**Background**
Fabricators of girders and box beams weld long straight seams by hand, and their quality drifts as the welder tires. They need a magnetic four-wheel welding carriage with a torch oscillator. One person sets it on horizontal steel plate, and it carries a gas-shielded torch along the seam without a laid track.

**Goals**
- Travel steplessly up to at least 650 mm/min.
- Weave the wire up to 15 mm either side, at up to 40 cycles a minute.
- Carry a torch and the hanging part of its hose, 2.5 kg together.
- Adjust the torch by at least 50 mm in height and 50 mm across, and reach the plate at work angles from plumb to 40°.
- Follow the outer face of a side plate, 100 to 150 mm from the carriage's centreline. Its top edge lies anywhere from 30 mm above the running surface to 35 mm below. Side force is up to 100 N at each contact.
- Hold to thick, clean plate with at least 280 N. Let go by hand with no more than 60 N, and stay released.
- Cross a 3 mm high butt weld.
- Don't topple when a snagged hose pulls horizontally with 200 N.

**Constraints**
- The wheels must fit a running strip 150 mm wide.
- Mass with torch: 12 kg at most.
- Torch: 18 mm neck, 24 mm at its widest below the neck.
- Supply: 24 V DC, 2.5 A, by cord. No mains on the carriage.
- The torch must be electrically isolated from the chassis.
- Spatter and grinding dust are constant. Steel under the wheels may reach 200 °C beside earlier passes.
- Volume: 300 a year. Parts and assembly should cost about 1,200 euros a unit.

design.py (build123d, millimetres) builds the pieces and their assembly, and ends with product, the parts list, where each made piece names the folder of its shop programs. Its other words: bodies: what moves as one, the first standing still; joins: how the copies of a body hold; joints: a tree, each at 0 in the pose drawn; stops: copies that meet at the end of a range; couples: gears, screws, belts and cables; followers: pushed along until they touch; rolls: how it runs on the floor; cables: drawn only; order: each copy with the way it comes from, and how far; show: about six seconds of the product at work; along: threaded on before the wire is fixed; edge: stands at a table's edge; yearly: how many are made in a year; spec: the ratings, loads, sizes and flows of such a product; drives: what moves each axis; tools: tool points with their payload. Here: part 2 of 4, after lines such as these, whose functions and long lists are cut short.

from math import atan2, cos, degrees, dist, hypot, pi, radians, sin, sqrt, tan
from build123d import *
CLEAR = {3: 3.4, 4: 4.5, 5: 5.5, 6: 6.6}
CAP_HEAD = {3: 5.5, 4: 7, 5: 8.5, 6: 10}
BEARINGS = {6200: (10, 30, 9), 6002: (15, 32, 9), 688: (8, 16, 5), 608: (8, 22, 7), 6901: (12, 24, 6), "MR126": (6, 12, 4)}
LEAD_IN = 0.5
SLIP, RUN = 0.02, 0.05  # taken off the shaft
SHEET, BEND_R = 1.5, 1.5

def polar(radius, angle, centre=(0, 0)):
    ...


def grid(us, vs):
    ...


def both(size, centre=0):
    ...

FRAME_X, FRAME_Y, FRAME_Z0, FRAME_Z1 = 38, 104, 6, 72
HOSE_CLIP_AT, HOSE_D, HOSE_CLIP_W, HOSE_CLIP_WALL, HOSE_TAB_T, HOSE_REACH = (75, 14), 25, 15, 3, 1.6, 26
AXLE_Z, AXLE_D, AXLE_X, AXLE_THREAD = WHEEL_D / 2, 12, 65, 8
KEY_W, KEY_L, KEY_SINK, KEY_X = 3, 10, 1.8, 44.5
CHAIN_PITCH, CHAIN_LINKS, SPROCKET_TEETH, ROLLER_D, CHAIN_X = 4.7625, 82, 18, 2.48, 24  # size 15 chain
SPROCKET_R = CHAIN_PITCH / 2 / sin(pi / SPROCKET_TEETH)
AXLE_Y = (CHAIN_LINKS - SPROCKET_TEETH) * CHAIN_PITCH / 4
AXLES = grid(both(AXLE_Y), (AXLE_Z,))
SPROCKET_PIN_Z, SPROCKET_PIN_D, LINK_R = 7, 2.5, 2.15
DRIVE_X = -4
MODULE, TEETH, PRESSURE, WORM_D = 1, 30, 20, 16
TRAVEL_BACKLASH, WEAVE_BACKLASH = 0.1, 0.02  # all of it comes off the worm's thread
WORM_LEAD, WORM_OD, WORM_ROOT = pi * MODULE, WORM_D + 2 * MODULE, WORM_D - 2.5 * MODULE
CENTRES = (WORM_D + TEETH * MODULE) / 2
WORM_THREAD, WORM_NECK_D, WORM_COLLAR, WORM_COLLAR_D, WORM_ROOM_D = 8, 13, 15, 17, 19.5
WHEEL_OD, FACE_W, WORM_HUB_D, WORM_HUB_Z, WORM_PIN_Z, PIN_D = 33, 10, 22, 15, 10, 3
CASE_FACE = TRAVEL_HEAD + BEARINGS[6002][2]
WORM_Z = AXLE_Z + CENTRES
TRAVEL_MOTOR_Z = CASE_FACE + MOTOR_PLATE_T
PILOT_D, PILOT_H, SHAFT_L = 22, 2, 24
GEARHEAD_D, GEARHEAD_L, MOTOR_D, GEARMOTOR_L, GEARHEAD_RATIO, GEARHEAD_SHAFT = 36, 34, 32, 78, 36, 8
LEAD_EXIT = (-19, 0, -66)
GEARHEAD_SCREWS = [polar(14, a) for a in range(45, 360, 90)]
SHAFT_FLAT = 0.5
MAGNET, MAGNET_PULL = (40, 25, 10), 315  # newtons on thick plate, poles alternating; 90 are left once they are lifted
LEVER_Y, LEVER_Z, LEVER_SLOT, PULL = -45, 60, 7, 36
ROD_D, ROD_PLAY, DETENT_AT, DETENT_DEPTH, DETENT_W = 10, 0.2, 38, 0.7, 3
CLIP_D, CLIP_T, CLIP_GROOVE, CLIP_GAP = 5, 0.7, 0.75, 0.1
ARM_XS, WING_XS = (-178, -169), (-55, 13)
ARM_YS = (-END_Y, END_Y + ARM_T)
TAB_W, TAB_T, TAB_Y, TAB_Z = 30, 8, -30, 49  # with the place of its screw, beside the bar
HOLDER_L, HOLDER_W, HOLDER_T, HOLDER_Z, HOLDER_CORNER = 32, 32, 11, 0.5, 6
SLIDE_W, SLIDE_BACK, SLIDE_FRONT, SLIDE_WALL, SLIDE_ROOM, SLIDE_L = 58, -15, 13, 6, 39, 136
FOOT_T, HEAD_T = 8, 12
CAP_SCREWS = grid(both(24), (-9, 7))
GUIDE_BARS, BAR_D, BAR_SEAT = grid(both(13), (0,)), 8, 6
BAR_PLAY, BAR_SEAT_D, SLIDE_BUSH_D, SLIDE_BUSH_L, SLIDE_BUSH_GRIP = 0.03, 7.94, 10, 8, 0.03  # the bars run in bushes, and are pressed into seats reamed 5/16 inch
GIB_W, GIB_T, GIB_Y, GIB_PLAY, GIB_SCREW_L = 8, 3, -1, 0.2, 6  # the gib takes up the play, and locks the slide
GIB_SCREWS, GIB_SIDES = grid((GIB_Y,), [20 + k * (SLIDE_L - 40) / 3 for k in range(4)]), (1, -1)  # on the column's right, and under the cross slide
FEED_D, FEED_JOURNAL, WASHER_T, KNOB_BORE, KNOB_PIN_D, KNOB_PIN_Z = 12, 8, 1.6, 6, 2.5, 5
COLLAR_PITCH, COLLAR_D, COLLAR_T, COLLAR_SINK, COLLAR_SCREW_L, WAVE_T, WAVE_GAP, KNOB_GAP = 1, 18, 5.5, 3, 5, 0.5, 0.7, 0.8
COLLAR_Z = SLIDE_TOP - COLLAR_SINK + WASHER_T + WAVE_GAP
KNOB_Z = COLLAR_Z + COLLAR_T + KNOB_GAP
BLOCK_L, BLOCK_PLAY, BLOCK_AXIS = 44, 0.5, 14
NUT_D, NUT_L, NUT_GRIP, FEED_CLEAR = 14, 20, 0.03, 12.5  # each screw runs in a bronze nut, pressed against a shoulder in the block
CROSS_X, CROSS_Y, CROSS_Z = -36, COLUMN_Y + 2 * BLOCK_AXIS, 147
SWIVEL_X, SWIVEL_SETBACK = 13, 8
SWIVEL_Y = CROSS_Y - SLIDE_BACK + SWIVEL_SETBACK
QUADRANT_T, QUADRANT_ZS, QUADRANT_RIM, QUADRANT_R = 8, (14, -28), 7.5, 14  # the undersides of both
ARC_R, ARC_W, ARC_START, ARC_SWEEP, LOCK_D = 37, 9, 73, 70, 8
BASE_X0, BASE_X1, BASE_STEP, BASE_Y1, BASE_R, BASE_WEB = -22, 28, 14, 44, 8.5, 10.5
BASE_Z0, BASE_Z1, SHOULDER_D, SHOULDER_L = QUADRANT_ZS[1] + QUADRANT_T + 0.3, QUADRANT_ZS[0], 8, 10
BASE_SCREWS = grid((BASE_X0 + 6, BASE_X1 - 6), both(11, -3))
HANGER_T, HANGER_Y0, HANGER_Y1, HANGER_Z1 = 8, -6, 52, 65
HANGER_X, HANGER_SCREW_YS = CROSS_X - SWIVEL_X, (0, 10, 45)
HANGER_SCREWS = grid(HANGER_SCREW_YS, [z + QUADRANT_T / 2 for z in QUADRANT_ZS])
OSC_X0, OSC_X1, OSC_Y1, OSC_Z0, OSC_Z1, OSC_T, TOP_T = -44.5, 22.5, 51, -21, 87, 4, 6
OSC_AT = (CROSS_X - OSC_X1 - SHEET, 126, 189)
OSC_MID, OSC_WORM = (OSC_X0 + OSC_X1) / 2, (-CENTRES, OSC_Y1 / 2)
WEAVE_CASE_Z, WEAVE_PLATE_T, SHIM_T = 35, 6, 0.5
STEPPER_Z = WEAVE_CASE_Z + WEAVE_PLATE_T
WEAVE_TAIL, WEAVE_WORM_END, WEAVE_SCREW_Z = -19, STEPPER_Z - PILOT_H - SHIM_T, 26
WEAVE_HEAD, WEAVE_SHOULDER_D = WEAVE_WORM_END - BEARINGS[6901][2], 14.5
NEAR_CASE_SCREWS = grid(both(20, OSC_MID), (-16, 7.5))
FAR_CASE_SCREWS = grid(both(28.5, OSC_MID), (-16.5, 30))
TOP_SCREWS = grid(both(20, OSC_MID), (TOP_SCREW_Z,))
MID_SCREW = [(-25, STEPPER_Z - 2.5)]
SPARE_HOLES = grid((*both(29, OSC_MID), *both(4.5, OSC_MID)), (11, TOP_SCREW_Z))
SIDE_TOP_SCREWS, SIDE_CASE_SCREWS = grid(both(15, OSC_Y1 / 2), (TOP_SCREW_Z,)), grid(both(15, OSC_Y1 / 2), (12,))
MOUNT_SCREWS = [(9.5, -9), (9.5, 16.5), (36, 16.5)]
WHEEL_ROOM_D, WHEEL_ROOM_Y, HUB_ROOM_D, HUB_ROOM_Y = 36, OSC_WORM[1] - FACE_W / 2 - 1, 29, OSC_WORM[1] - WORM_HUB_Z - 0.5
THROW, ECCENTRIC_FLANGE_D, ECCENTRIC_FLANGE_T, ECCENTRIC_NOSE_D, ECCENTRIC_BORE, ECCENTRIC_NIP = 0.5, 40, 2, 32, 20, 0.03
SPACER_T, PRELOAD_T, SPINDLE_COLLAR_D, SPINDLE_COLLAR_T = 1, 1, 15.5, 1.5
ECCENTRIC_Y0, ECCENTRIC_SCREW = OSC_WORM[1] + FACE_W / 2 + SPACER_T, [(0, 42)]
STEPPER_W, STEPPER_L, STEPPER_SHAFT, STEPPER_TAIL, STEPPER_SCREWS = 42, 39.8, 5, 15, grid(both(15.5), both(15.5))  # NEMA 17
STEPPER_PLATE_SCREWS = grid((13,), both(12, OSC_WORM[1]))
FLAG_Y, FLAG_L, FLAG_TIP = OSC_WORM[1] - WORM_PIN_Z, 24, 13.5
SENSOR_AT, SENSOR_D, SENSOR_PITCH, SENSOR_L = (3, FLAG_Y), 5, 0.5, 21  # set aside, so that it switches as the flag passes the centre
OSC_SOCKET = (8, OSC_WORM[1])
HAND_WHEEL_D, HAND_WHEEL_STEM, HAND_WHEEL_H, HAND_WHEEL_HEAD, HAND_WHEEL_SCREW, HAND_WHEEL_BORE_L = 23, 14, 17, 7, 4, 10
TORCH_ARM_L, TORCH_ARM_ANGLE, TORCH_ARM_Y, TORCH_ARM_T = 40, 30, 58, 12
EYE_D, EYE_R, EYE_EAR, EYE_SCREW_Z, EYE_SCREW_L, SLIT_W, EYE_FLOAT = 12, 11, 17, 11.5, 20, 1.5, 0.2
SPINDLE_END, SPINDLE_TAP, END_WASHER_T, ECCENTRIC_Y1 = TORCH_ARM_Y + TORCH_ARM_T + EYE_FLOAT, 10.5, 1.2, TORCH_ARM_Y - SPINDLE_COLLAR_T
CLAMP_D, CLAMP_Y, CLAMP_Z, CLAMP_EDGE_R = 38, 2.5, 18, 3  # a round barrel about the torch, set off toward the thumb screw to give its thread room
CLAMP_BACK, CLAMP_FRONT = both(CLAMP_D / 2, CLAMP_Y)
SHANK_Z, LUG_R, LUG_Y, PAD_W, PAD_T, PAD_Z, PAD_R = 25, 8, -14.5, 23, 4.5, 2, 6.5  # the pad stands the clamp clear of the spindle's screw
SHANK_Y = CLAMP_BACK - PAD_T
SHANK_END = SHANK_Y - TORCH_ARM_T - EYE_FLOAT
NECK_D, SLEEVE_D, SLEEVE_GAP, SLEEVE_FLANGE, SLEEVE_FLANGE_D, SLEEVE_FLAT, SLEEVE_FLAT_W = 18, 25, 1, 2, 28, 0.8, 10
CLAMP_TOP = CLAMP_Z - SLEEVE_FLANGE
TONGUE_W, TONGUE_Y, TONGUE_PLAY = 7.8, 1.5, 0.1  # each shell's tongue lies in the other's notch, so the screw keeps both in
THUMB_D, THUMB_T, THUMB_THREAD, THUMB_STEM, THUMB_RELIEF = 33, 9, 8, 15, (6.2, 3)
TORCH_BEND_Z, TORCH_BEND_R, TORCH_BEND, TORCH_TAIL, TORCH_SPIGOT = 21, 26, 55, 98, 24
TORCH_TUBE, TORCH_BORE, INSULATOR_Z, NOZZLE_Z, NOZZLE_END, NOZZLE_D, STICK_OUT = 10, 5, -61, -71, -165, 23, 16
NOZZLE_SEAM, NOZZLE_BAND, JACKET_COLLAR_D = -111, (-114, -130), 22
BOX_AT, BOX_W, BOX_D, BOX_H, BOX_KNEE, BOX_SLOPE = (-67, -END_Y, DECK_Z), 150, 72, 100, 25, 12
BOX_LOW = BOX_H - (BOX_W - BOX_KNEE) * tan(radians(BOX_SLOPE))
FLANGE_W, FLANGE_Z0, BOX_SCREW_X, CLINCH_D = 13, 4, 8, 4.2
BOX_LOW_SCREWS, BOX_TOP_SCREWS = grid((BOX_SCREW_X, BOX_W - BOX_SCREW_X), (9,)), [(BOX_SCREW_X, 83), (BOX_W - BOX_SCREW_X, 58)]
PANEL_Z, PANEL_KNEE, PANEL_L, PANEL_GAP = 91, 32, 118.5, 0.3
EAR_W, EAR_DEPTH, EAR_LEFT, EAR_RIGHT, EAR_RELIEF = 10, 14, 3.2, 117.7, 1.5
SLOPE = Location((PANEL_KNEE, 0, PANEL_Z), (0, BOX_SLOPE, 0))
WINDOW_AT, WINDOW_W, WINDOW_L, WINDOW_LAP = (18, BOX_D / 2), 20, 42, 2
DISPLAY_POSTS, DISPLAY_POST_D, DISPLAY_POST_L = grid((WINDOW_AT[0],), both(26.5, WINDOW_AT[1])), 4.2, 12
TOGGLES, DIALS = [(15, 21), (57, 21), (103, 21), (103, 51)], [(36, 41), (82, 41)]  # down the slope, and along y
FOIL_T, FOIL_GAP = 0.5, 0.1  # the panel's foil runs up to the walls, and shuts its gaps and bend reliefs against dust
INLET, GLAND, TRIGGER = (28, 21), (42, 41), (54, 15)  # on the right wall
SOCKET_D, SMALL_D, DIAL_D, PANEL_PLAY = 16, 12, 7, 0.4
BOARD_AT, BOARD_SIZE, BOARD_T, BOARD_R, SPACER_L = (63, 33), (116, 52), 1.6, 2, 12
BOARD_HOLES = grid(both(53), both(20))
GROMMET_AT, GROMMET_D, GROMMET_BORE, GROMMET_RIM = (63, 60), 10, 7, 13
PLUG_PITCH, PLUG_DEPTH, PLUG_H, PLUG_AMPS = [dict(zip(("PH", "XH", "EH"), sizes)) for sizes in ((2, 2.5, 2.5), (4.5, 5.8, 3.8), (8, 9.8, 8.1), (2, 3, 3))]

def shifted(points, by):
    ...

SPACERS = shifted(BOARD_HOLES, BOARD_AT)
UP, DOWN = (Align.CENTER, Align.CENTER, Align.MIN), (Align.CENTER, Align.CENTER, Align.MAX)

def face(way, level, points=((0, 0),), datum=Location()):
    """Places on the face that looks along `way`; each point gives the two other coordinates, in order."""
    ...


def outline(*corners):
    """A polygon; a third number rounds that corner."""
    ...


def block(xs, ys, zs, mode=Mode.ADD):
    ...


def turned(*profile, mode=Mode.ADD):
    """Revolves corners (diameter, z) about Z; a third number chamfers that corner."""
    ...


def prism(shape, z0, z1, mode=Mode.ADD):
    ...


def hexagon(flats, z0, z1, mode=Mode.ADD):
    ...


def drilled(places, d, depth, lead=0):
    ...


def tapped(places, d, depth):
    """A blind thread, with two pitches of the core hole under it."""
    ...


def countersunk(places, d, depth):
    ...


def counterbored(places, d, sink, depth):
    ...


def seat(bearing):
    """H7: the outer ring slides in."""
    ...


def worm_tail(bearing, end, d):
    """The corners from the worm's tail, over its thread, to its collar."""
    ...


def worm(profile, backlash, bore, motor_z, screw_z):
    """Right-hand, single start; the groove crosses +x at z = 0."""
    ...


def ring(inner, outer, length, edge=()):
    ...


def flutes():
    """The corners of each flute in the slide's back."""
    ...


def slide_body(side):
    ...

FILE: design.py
def make_cross_body():
    with BuildPart() as body:
        add(slide_body(GIB_SIDES[1]))
        drilled(face("-Y", SLIDE_BACK, [(z, x + SWIVEL_X - CROSS_X - FOOT_T) for x, z in BASE_SCREWS]), 4, SLIDE_WALL)
    return body.part


def make_gib():
    with BuildPart() as gib:
        Box(GIB_T, GIB_W, SLIDE_L - 2 * GIB_PLAY, align=UP)
    return gib.part


def cap_blank():
    return outline(*[(x, y, 1.5) for x, y in ((-SLIDE_W / 2, SLIDE_BACK), (SLIDE_W / 2, SLIDE_BACK), (SLIDE_W / 2, SLIDE_FRONT), (-SLIDE_W / 2, SLIDE_FRONT))])


def make_foot_cap():
    with BuildPart() as cap:
        prism(cap_blank(), 0, FOOT_T)
        drilled(face("+Z", FOOT_T, GUIDE_BARS), BAR_SEAT_D, BAR_SEAT, LEAD_IN)
        drilled(face("+Z", FOOT_T), FEED_JOURNAL, BAR_SEAT, LEAD_IN)
        counterbored(face("-Z", 0, CAP_SCREWS), 4, 4.2, FOOT_T)
    return cap.part


def make_knob_cap():
    with BuildPart() as cap:
        prism(cap_blank(), 0, HEAD_T)
        for flute in flutes():
            prism(outline(*flute), 0, HEAD_T, Mode.SUBTRACT)
        drilled(face("-Z", 0, GUIDE_BARS), BAR_SEAT_D, BAR_SEAT, LEAD_IN)
        drilled(face("-Z", 0), FEED_JOURNAL, HEAD_T)
        drilled(face("-Z", 0), 16.5, FEED_Z1 + WASHER_T - FOOT_T - SLIDE_L)
        drilled(face("+Z", HEAD_T), COLLAR_D + 0.5, COLLAR_SINK)
        counterbored(face("+Z", HEAD_T, CAP_SCREWS), 4, 4.2, HEAD_T)
    return cap.part


BAR_L = SLIDE_L + 2 * BAR_SEAT - 0.4


def make_guide_bar():
    with BuildPart() as bar:
        turned((0, 0), (BAR_D - BAR_PLAY, 0, LEAD_IN), (BAR_D - BAR_PLAY, BAR_L, LEAD_IN), (0, BAR_L))
    return bar.part


FEED_Z0, FEED_Z1, FEED_END = FOOT_T + 0.5, FOOT_T + SLIDE_L + 0.3, KNOB_Z + 13
COLLAR_THREAD = (COLLAR_Z - 1.5, KNOB_Z - 0.3)


def make_feed_screw():  # one start and right-handed, so that a tap cuts its nut
    d, end, shoulder = FEED_JOURNAL - RUN, KNOB_BORE - RUN, COLLAR_THREAD[1]
    with BuildPart() as screw:
        turned((0, 3), (d, 3, LEAD_IN), (d, FEED_Z0), (FEED_D, FEED_Z0, 1.2), (FEED_D, FEED_Z1, 1.2), (d, FEED_Z1), (d, shoulder, LEAD_IN), (end, shoulder),
               (end, FEED_END, LEAD_IN), (0, FEED_END))
        drilled(face("+X", KNOB_BORE / 2, [(0, KNOB_Z + KNOB_PIN_Z)]), KNOB_PIN_D, KNOB_BORE)
    return screw.part


def make_thrust_collar():
    with BuildPart() as collar:
        turned((FEED_JOURNAL, 0), (COLLAR_D, 0, 0.3), (COLLAR_D, COLLAR_T, 0.3), (FEED_JOURNAL, COLLAR_T))
        drilled(face("+Y", COLLAR_D / 2, [(0, COLLAR_T / 2)]), 3, COLLAR_D / 2)
    return collar.part


BLOCK_W, BLOCK_D = SLIDE_ROOM - 2 * BLOCK_PLAY, BLOCK_AXIS - SLIDE_BACK - SLIDE_WALL - BLOCK_PLAY


def make_cross_block():
    with BuildPart() as cross:
        block(both(BLOCK_W / 2), (-BLOCK_D, 0), both(BLOCK_L / 2))
        block(both(BLOCK_L / 2), (0, BLOCK_D), both(BLOCK_W / 2))
        for way, middle, bars in (("-Z", (0, -BLOCK_AXIS), GUIDE_BARS), ("-X", (BLOCK_AXIS, 0), [p[::-1] for p in GUIDE_BARS])):
            drilled(face(way, -BLOCK_L / 2, shifted(bars, middle)), SLIDE_BUSH_D, BLOCK_L, 0.3)
            drilled(face(way, -BLOCK_L / 2, [middle]), FEED_CLEAR, BLOCK_L)
            drilled(face(way, -BLOCK_L / 2, [middle]), NUT_D, NUT_L, 0.3)
    return cross.part


def make_feed_nut():
    with BuildPart() as nut:
        turned((FEED_D, 0), (NUT_D + NUT_GRIP, 0, 0.2), (NUT_D + NUT_GRIP, NUT_L, 0.2), (FEED_D, NUT_L))
    return nut.part


# ---------------------------------------------------------------- swivel, about its pivot at the height of the cross screw
LOCK_AT = polar(ARC_R, ARC_START)


def make_swivel_base():
    with BuildPart() as base:
        prism(outline((BASE_X0, -SWIVEL_SETBACK), (BASE_X1, -SWIVEL_SETBACK), (BASE_X1, BASE_Y1, 2), (0, BASE_Y1, BASE_R), (0, BASE_STEP, BASE_R), (BASE_X0, BASE_STEP, 2)),
              BASE_Z0, BASE_Z1)
        tapped(face("+Z", BASE_Z1) + face("-Z", BASE_Z0), 6, 13)
        tapped(face("+Z", BASE_Z1, [LOCK_AT]), LOCK_D, 17.5)
        counterbored(face("+Y", BASE_Y1, BASE_SCREWS), 4, BASE_Y1 + SWIVEL_SETBACK - BASE_WEB, BASE_Y1 + SWIVEL_SETBACK)
    return base.part


def make_quadrant():
    left, top, play = HANGER_X + HANGER_T, HANGER_Y1, degrees((ARC_W - LOCK_D) / 2 / ARC_R)
    right = lambda y: (QUADRANT_RIM + y * cos(radians(ARC_START))) / sin(radians(ARC_START))
    with BuildPart() as quadrant:
        with BuildSketch():
            add(outline((left, HANGER_Y0), (-15, -QUADRANT_RIM), (right(-QUADRANT_RIM), -QUADRANT_RIM, QUADRANT_RIM), (right(top), top, QUADRANT_R), (left, top)))
            with BuildLine(mode=Mode.PRIVATE) as arc:
                CenterArc((0, 0), ARC_R, ARC_START + play, ARC_SWEEP - 2 * play)
            SlotArc(arc.edge(), ARC_W, mode=Mode.SUBTRACT)
        extrude(amount=QUADRANT_T)
        drilled(face("+Z", QUADRANT_T), SHOULDER_D, QUADRANT_T, 0.3)
        tapped(face("-X", left, grid(HANGER_SCREW_YS, (QUADRANT_T / 2,))), 3, 9)
    return quadrant.part


OSC_ON_HANGER = (OSC_AT[1] - SWIVEL_Y, OSC_AT[2] - CROSS_Z)


def make_hanger():
    low = QUADRANT_ZS[1]
    with BuildPart() as hanger:
        prism(outline((HANGER_Y0, low, 1), (HANGER_Y1, low, 1), (HANGER_Y1, HANGER_Z1, 4), (HANGER_Y0, HANGER_Z1, 4)), 0, HANGER_T)
        countersunk(face("-Z", 0, HANGER_SCREWS), 3, HANGER_T)
        drilled(face("+Z", HANGER_T, shifted(MOUNT_SCREWS, OSC_ON_HANGER)), CLEAR[4], HANGER_T)
    return hanger.part


# ---------------------------------------------------------------- oscillator
INSIDE_Y = (OSC_T, OSC_Y1 - OSC_T)


def make_weave_gear_case():
    top, far = face("+Z", WEAVE_CASE_Z, [OSC_WORM]), face("+Y", INSIDE_Y[1], [(0, THROW)])
    with BuildPart() as case:
        block((OSC_X0, OSC_X1), INSIDE_Y, (OSC_Z0, WEAVE_CASE_Z))
        drilled(top, seat(6901), WEAVE_CASE_Z - WEAVE_HEAD + SHIM_T, 0.3)
        drilled(top, seat(608), WEAVE_CASE_Z - WEAVE_TAIL)
        drilled(top, 15, WEAVE_CASE_Z - WEAVE_TAIL + 0.5)
        drilled(far, WHEEL_ROOM_D, INSIDE_Y[1] - WHEEL_ROOM_Y, LEAD_IN)
        drilled(far, HUB_ROOM_D, INSIDE_Y[1] - HUB_ROOM_Y)
        drilled(face("-Z", OSC_Z0, ECCENTRIC_SCREW), 3, -OSC_Z0)
        drilled(face("+Z", WEAVE_CASE_Z, [SENSOR_AT]), SENSOR_D, WEAVE_CASE_Z)
        drilled(face("+Z", WEAVE_CASE_Z, [SENSOR_AT]), CLEAR[5], 10)
        drilled(face("-X", OSC_X0, [(OSC_WORM[1], WEAVE_SCREW_Z)]), 6, OSC_WORM[0] - OSC_X0)
        tapped(face("+Z", WEAVE_CASE_Z, STEPPER_PLATE_SCREWS), 3, 5)
        tapped(face("-Y", INSIDE_Y[0], NEAR_CASE_SCREWS) + face("+Y", INSIDE_Y[1], FAR_CASE_SCREWS), 3, 7)
        tapped(face("-X", OSC_X0, SIDE_CASE_SCREWS), 3, 5.5)
        tapped(face("+X", OSC_X1, MOUNT_SCREWS), 4, 8)
    return case.part


def make_weave_motor_plate():
    with BuildPart() as plate:
        block((OSC_X0 + 1, OSC_X1 - 5), INSIDE_Y, (0, WEAVE_PLATE_T))
        drilled(face("+Z", WEAVE_PLATE_T, [OSC_WORM]), PILOT_D, WEAVE_PLATE_T, 0.3)
        drilled(face("-Z", 0, [OSC_WORM]), seat(6901), WEAVE_WORM_END + SHIM_T - WEAVE_CASE_Z, 0.3)
        drilled(face("+Z", WEAVE_PLATE_T, [SENSOR_AT]), 10, WEAVE_PLATE_T)
        drilled(face("+Z", WEAVE_PLATE_T, STEPPER_PLATE_SCREWS), CLEAR[3], WEAVE_PLATE_T)
        countersunk(face("-Z", 0, shifted(STEPPER_SCREWS, OSC_WORM)), 3, WEAVE_PLATE_T)
        edge = shifted(MID_SCREW, (0, -WEAVE_CASE_Z))
        tapped(face("-Y", INSIDE_Y[0], edge) + face("+Y", INSIDE_Y[1], edge), 3, 7)
    return plate.part


def make_near_plate():
    with BuildPart() as plate:
        block((OSC_X0, OSC_X1), (0, OSC_T), (OSC_Z0, OSC_Z1))
        countersunk(face("-Y", 0, NEAR_CASE_SCREWS + TOP_SCREWS + MID_SCREW), 3, OSC_T)
        drilled(face("-Y", 0, SPARE_HOLES), 3, OSC_T)
    return plate.part


def make_far_plate():
    with BuildPart() as plate:
        block((OSC_X0, OSC_X1), (INSIDE_Y[1], OSC_Y1), (OSC_Z0, OSC_Z1))
        drilled(face("-Y", INSIDE_Y[1], [(0, THROW)]), ECCENTRIC_FLANGE_D + 0.4, ECCENTRIC_FLANGE_T - ECCENTRIC_NIP)
        drilled(face("-Y", INSIDE_Y[1], [(0, THROW)]), ECCENTRIC_NOSE_D + 0.4, OSC_T)
        countersunk(face("+Y", OSC_Y1, FAR_CASE_SCREWS + TOP_SCREWS + MID_SCREW), 3, OSC_T)
    return plate.part


def eccentric_blank():
    d, flange = WHEEL_ROOM_D - RUN, INSIDE_Y[1] + ECCENTRIC_FLANGE_T
    with BuildPart() as blank:
        turned((0, ECCENTRIC_Y0), (d, ECCENTRIC_Y0, 3), (d, INSIDE_Y[1]), (ECCENTRIC_FLANGE_D, INSIDE_Y[1]), (ECCENTRIC_FLANGE_D, flange),
               (ECCENTRIC_NOSE_D, flange), (ECCENTRIC_NOSE_D, ECCENTRIC_Y1, LEAD_IN), (0, ECCENTRIC_Y1))
    return blank.part


def make_spindle_eccentric():
    bore, width, tommy = [(-THROW, 0)], BEARINGS[6901][2], [(0, (OSC_Y1 + ECCENTRIC_Y1) / 2)]
    with BuildPart() as eccentric:
        add(eccentric_blank())
        drilled(face("-Z", ECCENTRIC_Y0, bore), seat(6901), width + PRELOAD_T, 0.3)
        drilled(face("+Z", ECCENTRIC_Y1, bore), seat(6901), width, 0.3)
        drilled(face("+Z", ECCENTRIC_Y1, bore), ECCENTRIC_BORE, ECCENTRIC_Y1 - ECCENTRIC_Y0)
        drilled(face("+X", ECCENTRIC_NOSE_D / 2, tommy), PIN_D, 3)  # a pin spanner turns it
    return eccentric.part


def make_top_plate():
    with BuildPart() as plate:
        block((OSC_X0, OSC_X1), INSIDE_Y, (0, TOP_T))
        drilled(face("+Z", TOP_T, [OSC_WORM]), 6, TOP_T)
        drilled(face("+Z", TOP_T, [OSC_SOCKET]), SOCKET_D + PANEL_PLAY, TOP_T)
        ends, sides = shifted(TOP_SCREWS, (0, TOP_T - OSC_Z1)), shifted(SIDE_TOP_SCREWS, (0, TOP_T - OSC_Z1))
        tapped(face("-Y", INSIDE_Y[0], ends) + face("+Y", INSIDE_Y[1], ends), 3, 7)
        tapped(face("-X", OSC_X0, sides) + face("+X", OSC_X1, sides), 3, 5.5)
    return plate.part


def side_cover(*holes):
    with BuildPart() as cover:
        prism(outline((0, OSC_Z0, 1), (OSC_Y1, OSC_Z0, 1), (OSC_Y1, OSC_Z1, 1), (0, OSC_Z1, 1)), 0, SHEET)
        for points, d in holes:
            drilled(face("+Z", SHEET, points), CLEAR[d], SHEET)
    return cover.part


def make_left_cover():
    return side_cover((SIDE_TOP_SCREWS + SIDE_CASE_SCREWS, 3))


def make_right_cover():
    return side_cover((SIDE_TOP_SCREWS, 3), (MOUNT_SCREWS, 4))


def weave_worm_profile():
    """Its tail slips into the 608 as the worm is screwed down past the wheel."""
    d = BEARINGS[6901][0]
    return [*worm_tail(608, WEAVE_TAIL, BEARINGS[608][0] - SLIP), (WORM_COLLAR_D, WEAVE_HEAD - 1), (WEAVE_SHOULDER_D, WEAVE_HEAD - 1), (WEAVE_SHOULDER_D, WEAVE_HEAD),
            (d, WEAVE_HEAD), (d, WEAVE_WORM_END, 0.3), (0, WEAVE_WORM_END)]


def make_weave_worm():
    return worm(weave_worm_profile(), WEAVE_BACKLASH, STEPPER_SHAFT, STEPPER_Z, WEAVE_SCREW_Z)


SPINDLE_START = HUB_ROOM_Y + 1


def make_spindle():
    d, nose = AXLE_D - SLIP, EYE_D - SLIP
    with BuildPart() as spindle:
        turned((0, SPINDLE_START), (d, SPINDLE_START, LEAD_IN), (d, ECCENTRIC_Y1), (SPINDLE_COLLAR_D, ECCENTRIC_Y1), (SPINDLE_COLLAR_D, TORCH_ARM_Y),
               (nose, TORCH_ARM_Y), (nose, SPINDLE_END, LEAD_IN), (0, SPINDLE_END))
        tapped(face("+Z", SPINDLE_END), 5, SPINDLE_TAP)
        drilled(face("+X", AXLE_D / 2, [(0, FLAG_Y)]), PIN_D, AXLE_D)
    return spindle.part


def make_hand_wheel():
    neck = HAND_WHEEL_H - HAND_WHEEL_HEAD
    with BuildPart() as wheel:
        turned((0, 0), (HAND_WHEEL_STEM, 0, 0.3), (HAND_WHEEL_STEM, neck), (HAND_WHEEL_D, neck, 1), (HAND_WHEEL_D, HAND_WHEEL_H, 1), (0, HAND_WHEEL_H))
        drilled(face("-Z", 0), STEPPER_SHAFT, HAND_WHEEL_BORE_L, 0.3)
        drilled(face("-X", -HAND_WHEEL_STEM / 2, [(0, HAND_WHEEL_SCREW)]), 3, HAND_WHEEL_STEM / 2)
    return wheel.part


# ---------------------------------------------------------------- torch clamp
EYE_XS = (-TORCH_ARM_L, 0)
TORCH_ARM_ENDS = both(TORCH_ARM_L / 2 + EYE_R, -TORCH_ARM_L / 2)


def eye_screws(datum=Location()):
    return [face(way, x, [(TORCH_ARM_T / 2, EYE_SCREW_Z)], datum)[0] for way, x in zip(("-X", "+X"), TORCH_ARM_ENDS)]


def torch_arm_outline():
    left, right = TORCH_ARM_ENDS
    return Plane.XZ * outline((left, -EYE_R, EYE_R), (right, -EYE_R, EYE_R), (right, EYE_EAR, 1), (left, EYE_EAR, 1))


def make_torch_arm():
    with BuildPart() as arm:
        extrude(torch_arm_outline(), TORCH_ARM_T, dir=(0, 1, 0))
        drilled(face("-Y", 0, grid(EYE_XS, (0,))) + face("+Y", TORCH_ARM_T, grid(EYE_XS, (0,))), EYE_D, TORCH_ARM_T, 0.3)
        tapped(eye_screws(), 5, EYE_SCREW_L + 1.5)
        drilled(eye_screws(), CLEAR[5], EYE_R)
        for x in EYE_XS:
            block(both(SLIT_W / 2, x), (0, TORCH_ARM_T), (0, EYE_EAR), Mode.SUBTRACT)
    return arm.part


def clamp_plan():
    """The barrel and its pad, seen from above."""
    with BuildSketch() as plan:
        with Locations((0, CLAMP_Y)):
            Circle(CLAMP_D / 2)
        Rectangle(PAD_W, -SHANK_Y, align=(Align.CENTER, Align.MAX))
        fillet(plan.vertices().group_by(Axis.Y)[1], PAD_R)
    return plan.sketch


def make_torch_clamp():
    with BuildPart() as clamp:
        with Locations((0, CLAMP_Y, -CLAMP_Z)):
            Cylinder(CLAMP_D / 2, CLAMP_Z + PAD_Z, align=UP)
        prism(clamp_plan(), PAD_Z, CLAMP_TOP)
        bottom, *_, top = clamp.edges().group_by(Axis.Z)
        fillet(bottom + top.sort_by(Axis.Y)[1:], CLAMP_EDGE_R)
        block(both(LUG_R), (SHANK_Y, LUG_Y), (CLAMP_TOP, SHANK_Z))
        with Locations(*face("-Y", SHANK_Y, [(0, SHANK_Z)])):
            Cylinder(LUG_R, LUG_Y - SHANK_Y, align=DOWN)
            Cylinder((EYE_D - SLIP) / 2, SHANK_Y - SHANK_END, align=UP)
        chamfer(clamp.edges().group_by(Axis.Y)[0], 0.3)
        tapped(face("-Y", SHANK_END, [(0, SHANK_Z)]), 5, SPINDLE_TAP)
        drilled(face("-Z", -CLAMP_Z), SLEEVE_D, CLAMP_Z + CLAMP_TOP)
        drilled(face("+Y", CLAMP_FRONT), THUMB_THREAD, CLAMP_FRONT)
    return clamp.part


def sleeve_blank():
    d, flange = SLEEVE_D - SLIP, SLEEVE_FLANGE_D - 0.4
    with BuildPart() as blank:
        turned((NECK_D, -CLAMP_Z), (d, -CLAMP_Z, LEAD_IN), (d, CLAMP_TOP), (flange, CLAMP_TOP), (flange, CLAMP_Z), (NECK_D, CLAMP_Z))
    return blank.part


def make_clamp_sleeve():
    with BuildPart() as shell:
        add(sleeve_blank())
        with BuildPart(mode=Mode.SUBTRACT):
            block(both(SLEEVE_D), (-SLEEVE_D, SLEEVE_GAP / 2), both(CLAMP_Z))
            block((NECK_D / 2 + TONGUE_PLAY, SLEEVE_D), (-TONGUE_Y, SLEEVE_D), both(TONGUE_W / 2), Mode.SUBTRACT)
        block((-SLEEVE_D, 0), (0, TONGUE_Y + SLEEVE_GAP), both(TONGUE_W / 2 + TONGUE_PLAY), Mode.SUBTRACT)
        block(both(SLEEVE_D), (SLEEVE_D / 2 - SLEEVE_FLAT, SLEEVE_D), both(SLEEVE_FLAT_W / 2), Mode.SUBTRACT)
    return shell.part


def make_thumb_screw():
    neck = THUMB_STEM - THUMB_RELIEF[1]
    with BuildPart() as screw:
        turned((0, 0), (THUMB_THREAD, 0, 1), (THUMB_THREAD, neck), (THUMB_RELIEF[0], neck), (THUMB_RELIEF[0], THUMB_STEM), (THUMB_D, THUMB_STEM, 1),
               (THUMB_D, THUMB_STEM + THUMB_T, 1), (0, THUMB_STEM + THUMB_T))
    return screw.part


# ---------------------------------------------------------------- control box
BEND = SHEET + BEND_R  # outside radius

def make_box_shell():
    y0, y1 = SHEET + BEND, BOX_D - SHEET - BEND
    with BuildPart() as shell:
        with BuildSketch(Plane.XZ.offset(-y1)):
            add(outline((0, BOX_H), (0, 0, BEND), (BOX_W, 0, BEND), (BOX_W, BOX_LOW), (BOX_W - SHEET, BOX_LOW),
                        (BOX_W - SHEET, SHEET, BEND_R), (SHEET, SHEET, BEND_R), (SHEET, BOX_H)))
        extrude(amount=y1 - y0)
        for x, dx, top in ((0, 1, BOX_H), (BOX_W, -1, BOX_LOW)):
            for y, dy in ((SHEET, 1), (BOX_D - SHEET, -1)):
                flange = ((0, BEND + 1), (0, 0, BEND), (FLANGE_W, 0), (FLANGE_W, SHEET), (SHEET, SHEET, BEND_R), (SHEET, BEND + 1))
                prism(outline(*[(x + dx * u, y + dy * v, *r) for u, v, *r in flange]), FLANGE_Z0, top)
        for way, y in (("-Y", SHEET), ("+Y", BOX_D - SHEET)):
            drilled(face(way, y, BOX_LOW_SCREWS), CLINCH_D, SHEET)
            drilled(face(way, y, BOX_TOP_SCREWS), CLEAR[3], SHEET)
        drilled(face("+X", BOX_W, [INLET, TRIGGER]), SOCKET_D + PANEL_PLAY, SHEET)
        drilled(face("+X", BOX_W, [GLAND]), SMALL_D + PANEL_PLAY, SHEET)
        drilled(face("+Z", SHEET, SPACERS), CLEAR[3], SHEET)
        drilled(face("+Z", SHEET, [GROMMET_AT]), GROMMET_D, SHEET)
    return shell.part


def make_box_cover():
    with BuildPart() as cover:
        prism(outline((1, 0, 1), (BOX_W - 1, 0, 1), (BOX_W - 1, BOX_LOW, 1), (BOX_KNEE, BOX_H, 20), (1, BOX_H, 1)), 0, SHEET)
        drilled(face("+Z", SHEET, BOX_LOW_SCREWS + BOX_TOP_SCREWS), CLEAR[3], SHEET)
    return cover.part


PANEL_EDGE, EAR_Y = SHEET + PANEL_GAP, 2 * SHEET
EAR_SKEW = (EAR_DEPTH - BEND) * tan(radians(BOX_SLOPE))
EARS = ((EAR_LEFT, EAR_LEFT + EAR_W, 0), (EAR_RIGHT - EAR_W, EAR_RIGHT, EAR_SKEW))  # from, to and the flare of the far edge


def panel_ears(start, end, flare):
    """A pair of ears folded down from the panel's long edges; the panel's face is z = 0."""
    with BuildPart() as ears:
        with BuildSketch(Plane.YZ.offset(start)):
            add(outline((EAR_Y, -EAR_DEPTH), (EAR_Y, 0, BEND), (BOX_D - EAR_Y, 0, BEND), (BOX_D - EAR_Y, -EAR_DEPTH), (BOX_D - EAR_Y - SHEET, -EAR_DEPTH),
                        (BOX_D - EAR_Y - SHEET, -SHEET, BEND_R), (EAR_Y + SHEET, -SHEET, BEND_R), (EAR_Y + SHEET, -EAR_DEPTH)))
        extrude(amount=end - start)
        if flare:
            with BuildSketch(Plane.XZ.offset(-EAR_Y - SHEET), Plane.XZ.offset(EAR_Y - BOX_D)):
                Polygon((end, -BEND), (end, -EAR_DEPTH), (end + flare, -EAR_DEPTH), align=None)
            extrude(amount=SHEET, dir=(0, -1, 0))
    return ears.part


NOTCH_Y = EAR_Y + BEND + 1


def slope(s, depth):
    """The x and z of a point `s` down the panel's slope and `depth` under its face."""
    return tuple((SLOPE * Pos(s, 0, -depth)).position)[::2]


def make_panel():
    under = PANEL_KNEE - SHEET * tan(radians(BOX_SLOPE / 2))
    with BuildPart() as panel:
        with BuildSketch(Plane.XZ.offset(PANEL_EDGE - BOX_D)):
            add(outline((PANEL_EDGE, PANEL_Z), (PANEL_KNEE, PANEL_Z, BEND), slope(PANEL_L, 0), slope(PANEL_L, SHEET),
                        (under, PANEL_Z - SHEET, BEND_R), (PANEL_EDGE, PANEL_Z - SHEET)))
        extrude(amount=BOX_D - 2 * PANEL_EDGE)
        for datum, ear, notch in ((Pos(Z=PANEL_Z), EARS[0], (0, EARS[0][1] + EAR_RELIEF)), (SLOPE, EARS[1], (EARS[1][0] - EAR_RELIEF, PANEL_L + 1))):
            with Locations(datum):
                for ys in ((0, NOTCH_Y), (BOX_D - NOTCH_Y, BOX_D)):
                    block(notch, ys, both(2 * SHEET), Mode.SUBTRACT)
            add(datum * panel_ears(*ear))
        with BuildSketch(Plane.XY.offset(PANEL_Z)), Locations(WINDOW_AT):
            RectangleRounded(WINDOW_W, WINDOW_L, 1)
        extrude(amount=-SHEET, mode=Mode.SUBTRACT)
        drilled(face("+Z", PANEL_Z, DISPLAY_POSTS), DISPLAY_POST_D, SHEET)
        drilled(face("+Z", 0, TOGGLES, SLOPE), SMALL_D + PANEL_PLAY, SHEET)
        drilled(face("+Z", 0, DIALS, SLOPE), DIAL_D + PANEL_PLAY, SHEET)
        drilled(face("-Y", EAR_Y, BOX_TOP_SCREWS) + face("+Y", BOX_D - EAR_Y, BOX_TOP_SCREWS), CLINCH_D, SHEET)
    return panel.part


FOIL_EDGE, FOIL_NOTCH = SHEET + FOIL_GAP, FLANGE_W + FOIL_GAP


def foil_plan(end, notch):
    """The foil's outline, notched for the shell's four flanges; `notch` and `end` are where the low pair starts and ends."""
    y = FOIL_EDGE + SHEET
    half = [(FOIL_EDGE, y, BEND_R), (FOIL_NOTCH, y), (FOIL_NOTCH, FOIL_EDGE), (notch, FOIL_EDGE), (notch, y), (end, y, BEND_R)]
    return outline(*half, *[(u, BOX_D - v, *r) for u, v, *r in half[::-1]])


def make_panel_foil():
    over = PANEL_KNEE + FOIL_T * tan(radians(BOX_SLOPE / 2))
    with BuildPart() as foil:
        with BuildSketch(Plane.XZ.offset(-BOX_D)):
            add(outline((0, PANEL_Z + FOIL_T), (over, PANEL_Z + FOIL_T, BEND + FOIL_T), slope(BOX_W, -FOIL_T), slope(BOX_W, 0), (PANEL_KNEE, PANEL_Z, BEND), (0, PANEL_Z)))
        extrude(amount=BOX_D)
        prism(foil_plan(BOX_W - FOIL_EDGE, BOX_W - FOIL_NOTCH), 0, BOX_H, Mode.INTERSECT)
        with BuildSketch(Plane.XY.offset(PANEL_Z)), Locations(WINDOW_AT):
            RectangleRounded(WINDOW_W, WINDOW_L, 1)
        extrude(amount=FOIL_T, mode=Mode.SUBTRACT)
        drilled(face("+Z", FOIL_T, TOGGLES, SLOPE), SMALL_D + PANEL_PLAY, FOIL_T)
        drilled(face("+Z", FOIL_T, DIALS, SLOPE), DIAL_D + PANEL_PLAY, FOIL_T)
    return foil.part


WINDOW_T = 2


def make_window():
    with BuildPart() as window:
        with BuildSketch():
            RectangleRounded(WINDOW_W + 2 * WINDOW_LAP, WINDOW_L + 2 * WINDOW_LAP, 1)
        extrude(amount=WINDOW_T)
    return window.part


def make_main_board():
    with BuildPart() as board:
        with BuildSketch():
            RectangleRounded(*BOARD_SIZE, BOARD_R)
        extrude(amount=BOARD_T)
        drilled(face("+Z", BOARD_T, BOARD_HOLES), 3.2, BOARD_T)
    return board.part


# ---------------------------------------------------------------- bought: fasteners and bearings
def make_screw(standard, d, length):
    tip = [(0, -length), (d, -length, 0.12 * d)]
    heads = {"ISO4762": [(d, 0), (CAP_HEAD[d], 0), (CAP_HEAD[d], d, 0.1 * d), (0, d)],
             "ISO7380": [(d, 0), (1.9 * d, 0), (1.9 * d, 0.1 * d), (1.5 * d, 0.35 * d), (0.8 * d, 0.55 * d), (0, 0.55 * d)],
             "ISO7045": [(d, 0), (1.87 * d, 0), (1.87 * d, 0.36 * d), (1.55 * d, 0.62 * d), (1.05 * d, 0.8 * d), (0, 0.8 * d)],
             "ISO10642": [(d, -0.62 * d), (2.24 * d, 0), (0, 0)],
             "ISO4026": [(d, 0), (0, 0)]}
    top = heads[standard][-1][1]
    with BuildPart() as screw:
        turned(*tip, *heads[standard])
        if standard == "ISO7045":
            for xs, ys in ((both(0.45 * d), both(0.1 * d)), (both(0.1 * d), both(0.45 * d))):
                block(xs, ys, (top - 0.45 * d, top), Mode.SUBTRACT)
        else:
            hexagon({"ISO4762": 0.8, "ISO4026": 0.5}.get(standard, 0.62) * d, top - 0.44 * d, top, Mode.SUBTRACT)
    return screw.part


def make_nut(d, flats, height, collar=0):
    with BuildPart() as nut:
        hexagon(flats, 0, height)
        if collar:
            turned((0, height), (0.94 * flats, height), (0.8 * flats, height + collar), (0, height + collar))
        drilled(face("-Z", 0), d, height + collar)
    return nut.part


def make_washer(bore, d, thick):
    return ring(bore, d, thick)


def make_pin(d, length):
    with BuildPart() as pin:
        turned((0, 0), (d, 0, 0.1 * d), (d, length, 0.1 * d), (0, length))
    return pin.part


def make_spring_pin(d, length):
    return ring(0.6 * d, d, length)


def make_clip():
    with BuildPart() as clip:
        turned((CLIP_D, 0), (11, 0), (11, CLIP_T), (CLIP_D, CLIP_T))
        block((0, 6), both(2.05), (0, CLIP_T), Mode.SUBTRACT)
    return clip.part


def make_key():
    with BuildPart() as key:
        with BuildSketch():
            SlotOverall(KEY_L, KEY_W)
        extrude(amount=KEY_W)
    return key.part


def make_rings(number):
    bore, outside, width = BEARINGS[number]
    race = bore + 0.32 * (outside - bore)
    return ring(bore, race, width), ring(race + 0.5, outside, width)


WING_L, LOCK_L = 20, 25
SHOULDER_SCREWS = {8: (6, 11, 13, 5.5)}  # ISO 7379: thread and its length, head and its height


def make_wing_screw():
    with BuildPart() as screw:
        turned((0, -WING_L), (5, -WING_L, 0.6), (5, 0), (10, 0), (8, 6.5), (0, 6.5))
        with BuildSketch(Plane.XZ):
            add(outline((-4, 1.5), (4, 1.5), (12, 7.5, 2.8), (8.5, 13.5, 2.8), (3, 6.5), (-3, 6.5), (-8.5, 13.5, 2.8), (-12, 7.5, 2.8)))
        extrude(amount=1, both=True)
    return screw.part


def make_shoulder_screw(d, length):
    thread, tip, head, high = SHOULDER_SCREWS[d]
    top = length + high
    with BuildPart() as screw:
        turned((0, -tip), (thread, -tip, 0.6), (thread, 0), (d - 0.04, 0), (d - 0.04, length), (head, length), (head, top, 0.6), (0, top))
        hexagon(d / 2, top - 0.4 * d, top, Mode.SUBTRACT)
    return screw.part


def make_lock_lever():
    with BuildPart() as lever:
        turned((0, -LOCK_L), (LOCK_D, -LOCK_L, 0.8), (LOCK_D, 0), (12, 0), (12, 3), (14, 3), (13, 11, 1), (0, 11))
        with BuildSketch(Plane.XZ):
            add(outline((0, 4), (46, 23, 2), (45, 28, 2), (0, 10.5)))
        extrude(amount=4, both=True)
    return lever.part


def make_star_knob():
    with BuildPart() as knob:
        with BuildSketch(Plane.XZ):
            add(outline((0, 0), (11.5, 0), (13, 9), (20, 11.5), (20, 21, 1.5), (12, 23), (0, 23.5)))
        revolve(axis=Axis.Z)
        with PolarLocations(22.5, 7):
            Cylinder(6, 24, align=UP, mode=Mode.SUBTRACT)
        drilled(face("-Z", 0), KNOB_BORE, 14)
        drilled(face("+X", 13, [(0, KNOB_PIN_Z)]), KNOB_PIN_D, 26)
    return knob.part


# ---------------------------------------------------------------- bought: drive parts
def tooth_gap(z):
    """The gap that the worm's thread rolls out of the wheel, at `z` from the wheel's middle; it looks along +x."""
    def flank(side, depth):
        r, wedge = hypot(z, depth), side * tan(radians(PRESSURE))
        along = side * WORM_LEAD / 4 - wedge * (r - WORM_D / 2) + MODULE / 2 * atan2(z, depth)
        touch = (depth - WORM_D / 2) / (wedge * depth / r + MODULE / 2 * z / r ** 2)
        return hypot(CENTRES - depth, touch), degrees(atan2(touch, CENTRES - depth) + (along - touch) / (TEETH * MODULE / 2))

    shallow, deep = WORM_ROOT / 2 - 0.1, sqrt((WORM_OD / 2 + MODULE / 4) ** 2 - z ** 2)
    sides = [[flank(side, shallow + (deep - shallow) * k / 3) for k in range(4)] for side in (-1, 1)]
    roots = [polar(CENTRES - deep - 0.05, side[-1][1]) for side in sides]
    with BuildSketch(Plane.XY.offset(z)) as gap:
        with BuildLine():
            left, right = [Spline(*[polar(*at) for at in side]) for side in sides]
            Polyline(left @ 1, *roots, right @ 1)
            Line(left @ 0, right @ 0)
        make_face()
    return gap.sketch


def make_worm_wheel():
    """Throated, with a tooth on +x."""
    throat = WORM_D / 2 - MODULE
    with BuildPart(mode=Mode.PRIVATE) as gap:
        loft([tooth_gap(k * (FACE_W / 4 + 0.1)) for k in range(-2, 3)])
    with BuildPart() as wheel:
        turned((0, -FACE_W / 2), (WHEEL_OD, -FACE_W / 2), (WHEEL_OD, FACE_W / 2), (WORM_HUB_D, FACE_W / 2), (WORM_HUB_D, WORM_HUB_Z, LEAD_IN), (0, WORM_HUB_Z))
        Torus(CENTRES, throat, mode=Mode.SUBTRACT)
        with PolarLocations(0, TEETH, 180 / TEETH):
            add(gap.part, mode=Mode.SUBTRACT)
        drilled(face("+Z", WORM_HUB_Z) + face("-Z", -FACE_W / 2), AXLE_D, WORM_HUB_Z, 0.3)
        drilled(face("+X", WORM_HUB_D / 2, [(0, WORM_PIN_Z)]), PIN_D, WORM_HUB_D)
    return wheel.part


def make_sprocket():
    with BuildPart() as sprocket:
        with BuildSketch():
            Circle(SPROCKET_R + 1.2)
            with PolarLocations(SPROCKET_R, SPROCKET_TEETH):
                Circle(ROLLER_D / 2 + 0.03, mode=Mode.SUBTRACT)
                Polygon((-0.6, -1.1), (2, -2.5), (2, 2.5), (-0.6, 1.1), align=None, mode=Mode.SUBTRACT)
        extrude(amount=1, both=True)
        Cylinder(9, 11, align=UP)
        drilled(face("+Z", 11), AXLE_D, 12)
        drilled(face("+X", 9, [(0, SPROCKET_PIN_Z)]), SPROCKET_PIN_D, 18)
    return sprocket.part


def make_chain():
    wrap = SPROCKET_TEETH // 2
    straight = CHAIN_LINKS // 2 - wrap
    half = [(k * CHAIN_PITCH - AXLE_Y, -SPROCKET_R) for k in range(straight)] + [polar(SPROCKET_R, k * 180 / wrap - 90, (AXLE_Y, 0)) for k in range(wrap)]
    pins = half + [(-u, -v) for u, v in half]
    with BuildPart() as chain:
        with BuildSketch(Plane.XY.offset(1.2), Plane.XY.offset(-2.6)):
            SlotCenterToCenter(2 * AXLE_Y, 2 * SPROCKET_R + 3)
            SlotCenterToCenter(2 * AXLE_Y, 2 * SPROCKET_R - 3, mode=Mode.SUBTRACT)
            with Locations(*pins):
                Circle(LINK_R)
        extrude(amount=1.4)
        with Locations(*pins):
            Cylinder(ROLLER_D / 2, 6)
    return chain.part


def make_gearmotor():
    with BuildPart() as motor:
        turned((0, -GEARMOTOR_L), (MOTOR_D, -GEARMOTOR_L, 1), (MOTOR_D, -GEARHEAD_L), (GEARHEAD_D, -GEARHEAD_L, 0.5), (GEARHEAD_D, 0, 0.5),
               (PILOT_D - RUN, 0), (PILOT_D - RUN, PILOT_H), (0, PILOT_H))
        block(both(3, LEAD_EXIT[0]) + (-14,), both(4), (LEAD_EXIT[2], LEAD_EXIT[2] + 8))
        drilled(face("+Z", PILOT_H), GEARHEAD_SHAFT + RUN, 20)
        drilled(face("+Z", 0, GEARHEAD_SCREWS), 3, 6)
    return motor.part


def motor_shaft(d, back, flats):
    with BuildPart() as shaft:
        turned((0, back), (d - SLIP, back, 0.3), (d - SLIP, SHAFT_L, 0.3), (0, SHAFT_L))
        for zs in flats:
            block((d / 2 - SHAFT_FLAT, d), both(d), zs, Mode.SUBTRACT)
    return shaft.part


def make_gearmotor_shaft():
    return motor_shaft(GEARHEAD_SHAFT, PILOT_H - 20, [(9, SHAFT_L)])


def make_stepper():
    with BuildPart() as motor:
        block(both(STEPPER_W / 2), both(STEPPER_W / 2), (-STEPPER_L, 0))
        chamfer(motor.edges().filter_by(Axis.Z), 4)
        Cylinder((PILOT_D - RUN) / 2, PILOT_H, align=UP)
        drilled(face("+Z", PILOT_H), STEPPER_SHAFT + RUN, STEPPER_L + PILOT_H)
        drilled(face("+Z", 0, STEPPER_SCREWS), 3, 4.5)
    return motor.part


def make_stepper_shaft():
    back = -STEPPER_L - STEPPER_TAIL
    return motor_shaft(STEPPER_SHAFT, back, [(9, SHAFT_L), (back, back + 10)])


def make_magnet():
    with BuildPart() as magnet:
        Box(*MAGNET, align=UP)
    return magnet.part


PLUNGER_L, BALL_D, BALL_STROKE = 14, 3.5, 1
BALL_Z = LEVER_Z + (ROD_D - ROD_PLAY) / 2 - DETENT_DEPTH + BALL_D / 2 + 0.15


def make_plunger():
    with BuildPart() as plunger:
        turned((0, 0), (6, 0), (6, -PLUNGER_L, 0.6), (BALL_D + RUN, -PLUNGER_L), (BALL_D + RUN, 4 - PLUNGER_L), (0, 4 - PLUNGER_L))
        hexagon(3, -2, 0, Mode.SUBTRACT)
    return plunger.part


def make_plunger_ball():
    with BuildPart() as ball:
        Sphere(BALL_D / 2)
    return ball.part


def make_hose_clip():
    """About its screw, on the face that it lies on."""
    outer = HOSE_D / 2 + HOSE_CLIP_WALL
    with BuildPart() as clip:
        with BuildSketch(Plane.XZ):
            Polygon((-7, 0), (HOSE_REACH, 0), (HOSE_REACH, HOSE_TAB_T), (-7, HOSE_TAB_T), align=None)
            with Locations((HOSE_REACH, HOSE_TAB_T - outer)):
                Circle(outer)
                Circle(HOSE_D / 2, mode=Mode.SUBTRACT)
        extrude(amount=HOSE_CLIP_W / 2, both=True)
        drilled(face("+Z", HOSE_TAB_T), CLEAR[6], HOSE_TAB_T)
    return clip.part


def make_home_switch():
    with BuildPart() as switch:
        turned((0, -SENSOR_L), (SENSOR_D, -SENSOR_L, 0.3), (SENSOR_D, 0), (4, 0), (4, 9), (0, 9))
        hexagon(7, 0, 3)
    return switch.part


# ---------------------------------------------------------------- bought: torch, about the middle of its clamp
def torch_path(low, tail):
    centre = (TORCH_BEND_R, TORCH_BEND_Z)
    with BuildLine(Plane.XZ) as path:
        Line((0, low), (0, TORCH_BEND_Z))
        CenterArc(centre, TORCH_BEND_R, 180, -TORCH_BEND)
        PolarLine(polar(TORCH_BEND_R, 180 - TORCH_BEND, centre), tail, 90 - TORCH_BEND)
    return path.wire()


TORCH_SLANT = (sin(radians(TORCH_BEND)), 0, cos(radians(TORCH_BEND)))
TORCH_END = Plane(Plane.XZ.from_local_coords(polar(TORCH_TAIL, 90 - TORCH_BEND, polar(TORCH_BEND_R, 180 - TORCH_BEND, (TORCH_BEND_R, TORCH_BEND_Z)))), z_dir=TORCH_SLANT).location


def make_torch_neck():
    tip = NOZZLE_END + 30
    path = torch_path(tip, TORCH_TAIL - TORCH_SPIGOT)
    with BuildPart() as neck:
        with BuildSketch(Plane.XY.offset(tip)):
            Circle(TORCH_TUBE / 2)
            Circle(TORCH_BORE / 2, mode=Mode.SUBTRACT)
        sweep(path=path)
        turned((1.4, NOZZLE_END + 2), (5, NOZZLE_END + 2), (8, NOZZLE_END + 10), (8, tip), (1.4, tip))  # the contact tip screws in
        add(TORCH_END * Pos(Z=-TORCH_SPIGOT - 1) * ring(TORCH_BORE + 0.2, 7.5, TORCH_SPIGOT + 1))
        add(TORCH_END * Pos(Z=-TORCH_SPIGOT - 7) * ring(TORCH_TUBE - 1, 13, 6))  # union nut
        for way, z in (("+X", tip + 6), ("+Y", tip + 11)):  # gas ports
            drilled(face(way, TORCH_TUBE / 2, [(0, z)]), 3, TORCH_TUBE)
    return neck.part


def make_torch_jacket():
    with BuildPart() as jacket:
        turned((TORCH_TUBE, INSULATOR_Z), (NECK_D, INSULATOR_Z), (NECK_D, CLAMP_Z), (JACKET_COLLAR_D, CLAMP_Z), (JACKET_COLLAR_D, TORCH_BEND_Z, 1), (TORCH_TUBE, TORCH_BEND_Z))
    return jacket.part


def make_torch_insulator():
    with BuildPart() as insulator:
        turned((TORCH_TUBE, INSULATOR_Z), (NOZZLE_D + 1, INSULATOR_Z, 2), (NOZZLE_D + 1, NOZZLE_Z), (20, NOZZLE_Z), (20, NOZZLE_Z - 10), (TORCH_TUBE, NOZZLE_Z - 10))
    return insulator.part


def make_gas_nozzle():
    top, bottom = NOZZLE_BAND
    with BuildPart() as nozzle:
        turned((20, NOZZLE_Z), (NOZZLE_D, NOZZLE_Z), (NOZZLE_D, NOZZLE_SEAM + 0.5), (NOZZLE_D - 1, NOZZLE_SEAM), (NOZZLE_D, NOZZLE_SEAM - 0.5),
               (NOZZLE_D, top + 1), (NOZZLE_D + 1, top), (NOZZLE_D + 1, bottom), (NOZZLE_D, bottom - 1),
               (NOZZLE_D, NOZZLE_END + 12), (NOZZLE_D - 2, NOZZLE_END), (18, NOZZLE_END), (20, NOZZLE_END + 12))
    return nozzle.part


# ---------------------------------------------------------------- bought: electrics
SOCKET_FLANGE, SOCKET_MOUTH, SOCKET_BACK, PLUG_L = 1.5, 7.5, 11, 31


def make_socket():  # 16 mm round connector
    with BuildPart() as socket:
        turned((0, -SOCKET_BACK), (SOCKET_D, -SOCKET_BACK), (SOCKET_D, 0), (19, 0), (19, SOCKET_FLANGE), (SOCKET_D, SOCKET_FLANGE),
               (SOCKET_D, SOCKET_MOUTH), (13, SOCKET_MOUTH), (13, 1), (0, 1))
    return socket.part


def make_round_plug():
    with BuildPart() as plug:
        turned((0, 1), (12.8, 1), (12.8, SOCKET_MOUTH), (SOCKET_D, SOCKET_MOUTH), (SOCKET_D, 2.5), (19, 2.5, 0.5), (19, 11, 1), (15, 11),
               (15, 21), (12, 24), (12, PLUG_L, 0.5), (7.2, PLUG_L), (7.2, PLUG_L - 3), (0, PLUG_L - 3))
        for xs in ((-8.5, -4), (4, 8.5)):  # cord grip
            block(xs, both(2), (24.5, PLUG_L - 1))
    return plug.part


def make_gland():
    with BuildPart() as gland:
        turned((0, -8), (SMALL_D, -8), (SMALL_D, 5.5), (16.7, 5.5), (16.7, 16.5), (SMALL_D, 22), (0, 22))
        hexagon(15, 0, 3.5)
        drilled(face("+Z", 22), 6.6, 30)
    return gland.part


TOGGLE_NUT_H, TOGGLE_BUSH, TOGGLE_PIVOT, TOGGLE_THROW = 2.5, 6.5, 4.5, 12
TOGGLE_SEAT = FOIL_T + SHEET + TOGGLE_NUT_H
TOGGLE_BACK, LUG_L, LUG_PITCH, LUG_ROW = TOGGLE_SEAT + 15, 5, 5, 3


def make_toggle():
    with BuildPart() as toggle:
        block(both(9), both(6.5), (-TOGGLE_BACK, -TOGGLE_SEAT))
        turned((0, -TOGGLE_SEAT), (SMALL_D, -TOGGLE_SEAT), (SMALL_D, TOGGLE_BUSH), (7, TOGGLE_BUSH), (6, 0), (0, 0))
        with Locations((0, 0, -TOGGLE_BACK)), GridLocations(LUG_PITCH, 2 * LUG_ROW, 3, 2):
            Box(0.8, 2.5, LUG_L, align=DOWN)
    return toggle.part


def make_toggle_lever():
    with BuildPart() as lever:
        Sphere(3.25)
        turned((0, 0), (3, 0), (4, 11, 1.1), (0, 11))
    return lever.part


def make_boot():
    with BuildPart() as boot:
        turned((SMALL_D, 0), (15, 0), (14.5, 4), (10.5, 7), (7.8, 9.5), (5, 9.5), (5, 8), (7, 5), (SMALL_D, 4.2))
    return boot.part


DIAL_BACK = SHEET + 9


def make_dial():
    with BuildPart() as dial:
        turned((0, -DIAL_BACK), (16, -DIAL_BACK), (16, -SHEET), (DIAL_D, -SHEET), (DIAL_D, 5), (4 + RUN, 5), (4 + RUN, -5), (0, -5))
    return dial.part


def make_dial_shaft():
    with BuildPart() as shaft:
        turned((0, -5), (4, -5), (4, 5.1), (6, 5.1), (6, 15, 0.5), (0, 15))
    return shaft.part


def make_dial_knob():
    with BuildPart() as knob:
        turned((13, 1), (20.5, 1), (20.5, 4), (19, 5), (16.5, 18, 1), (0, 18), (0, 15), (5.92, 15), (5.92, 5.5), (13, 5.5))
        with Locations((0, 0, 5)), PolarLocations(10.2, 10):
            Cylinder(2, 14, align=UP, mode=Mode.SUBTRACT)
        turned((12.5, 17.6), (13.5, 17.6), (13.5, 18), (12.5, 18), mode=Mode.SUBTRACT)  # seam of the inlaid cap
        pointer = outline((-6.5, 18), (-6.5, 17.6), (-7.4, 17.6), (-8, 16.8), (-9.1, 5), (-9.85, 4), (-9.85, 1), (-11, 1), (-11, 18))
        extrude(Plane.YZ * pointer, 0.5, both=True, mode=Mode.SUBTRACT)
    return knob.part


def make_display():
    with BuildPart() as display:
        block(both(12), both(30), (-BOARD_T, 0))
        block(both(9.5), both(19), (0, 8))
        drilled(face("+Z", 0, shifted(DISPLAY_POSTS, (-WINDOW_AT[0], -WINDOW_AT[1]))), 3.2, BOARD_T)
    return display.part


def make_spacer():
    with BuildPart() as spacer:
        hexagon(5.5, 0, SPACER_L)
        Cylinder(1.5, 8, align=DOWN)
        drilled(face("+Z", SPACER_L), 3, 8)
    return spacer.part


def make_board_plug(series, ways):
    x, y, top = (ways - 1) * PLUG_PITCH[series] / 2 + 2.5, PLUG_DEPTH[series] / 2, PLUG_H[series]
    with BuildPart() as plug:
        block(both(x), both(y), (0, top - 2.8))
        block(both(x - 0.8), both(y - 0.9), (0, top))
        block(both(1), (0, y), (0, top - 1))  # key
    return plug.part


def make_grommet():
    with BuildPart() as grommet:
        turned((GROMMET_BORE, -1.5), (GROMMET_RIM, -1.5), (GROMMET_RIM, 0), (GROMMET_D, 0), (GROMMET_D, SHEET), (GROMMET_RIM, SHEET), (GROMMET_RIM, SHEET + 1.5), (GROMMET_BORE, SHEET + 1.5))
    return grommet.part


def make_clinch_nut():
    with BuildPart() as nut:
        turned((3, -0.9), (CLINCH_D, -0.9), (CLINCH_D, 0), (6.3, 0), (6.3, 1.5), (3, 1.5))
    return nut.part


# ---------------------------------------------------------------- places
def across(x, y=0, z=0):
    """For plates drawn in y and z, with their thickness toward +x."""
    return Plane((x, y, z), x_dir=(0, 1, 0), z_dir=(1, 0, 0)).location


def upright_plane(x, y, z):
    """For plates drawn in x and z, with their thickness toward -y."""
    return Plane((x, y, z), x_dir=(1, 0, 0), z_dir=(0, -1, 0)).location


def outward(x, points):
    """On both sides of the chassis, the left first."""
    return face("-X", -x, points) + face("+X", x, points)


WHEELS = [p for axle in AXLES for p in outward(FRAME_X, [axle])]
GEAR_CASE = Pos(DRIVE_X, AXLE_Y, WORM_Z)
TRAVEL_WORM = GEAR_CASE * Plane((0, 0, 0), x_dir=(0, 0, -1), z_dir=(0, -1, 0)).location
TRAVEL_PLATE = GEAR_CASE * upright_plane(0, -CASE_FACE, 0)
GEARMOTOR = TRAVEL_WORM * Location((0, 0, TRAVEL_MOTOR_Z), (180, 0, 0))
ARMS = [Pos(x, y, 0) for x, y in zip(ARM_XS, ARM_YS)]
TABS = [arm * Pos(-TAB_T, TAB_Y, TAB_Z) for arm in ARMS]
HOLDERS = [tab * Pos(Z=HOLDER_Z - TAB_Z) for tab in TABS]
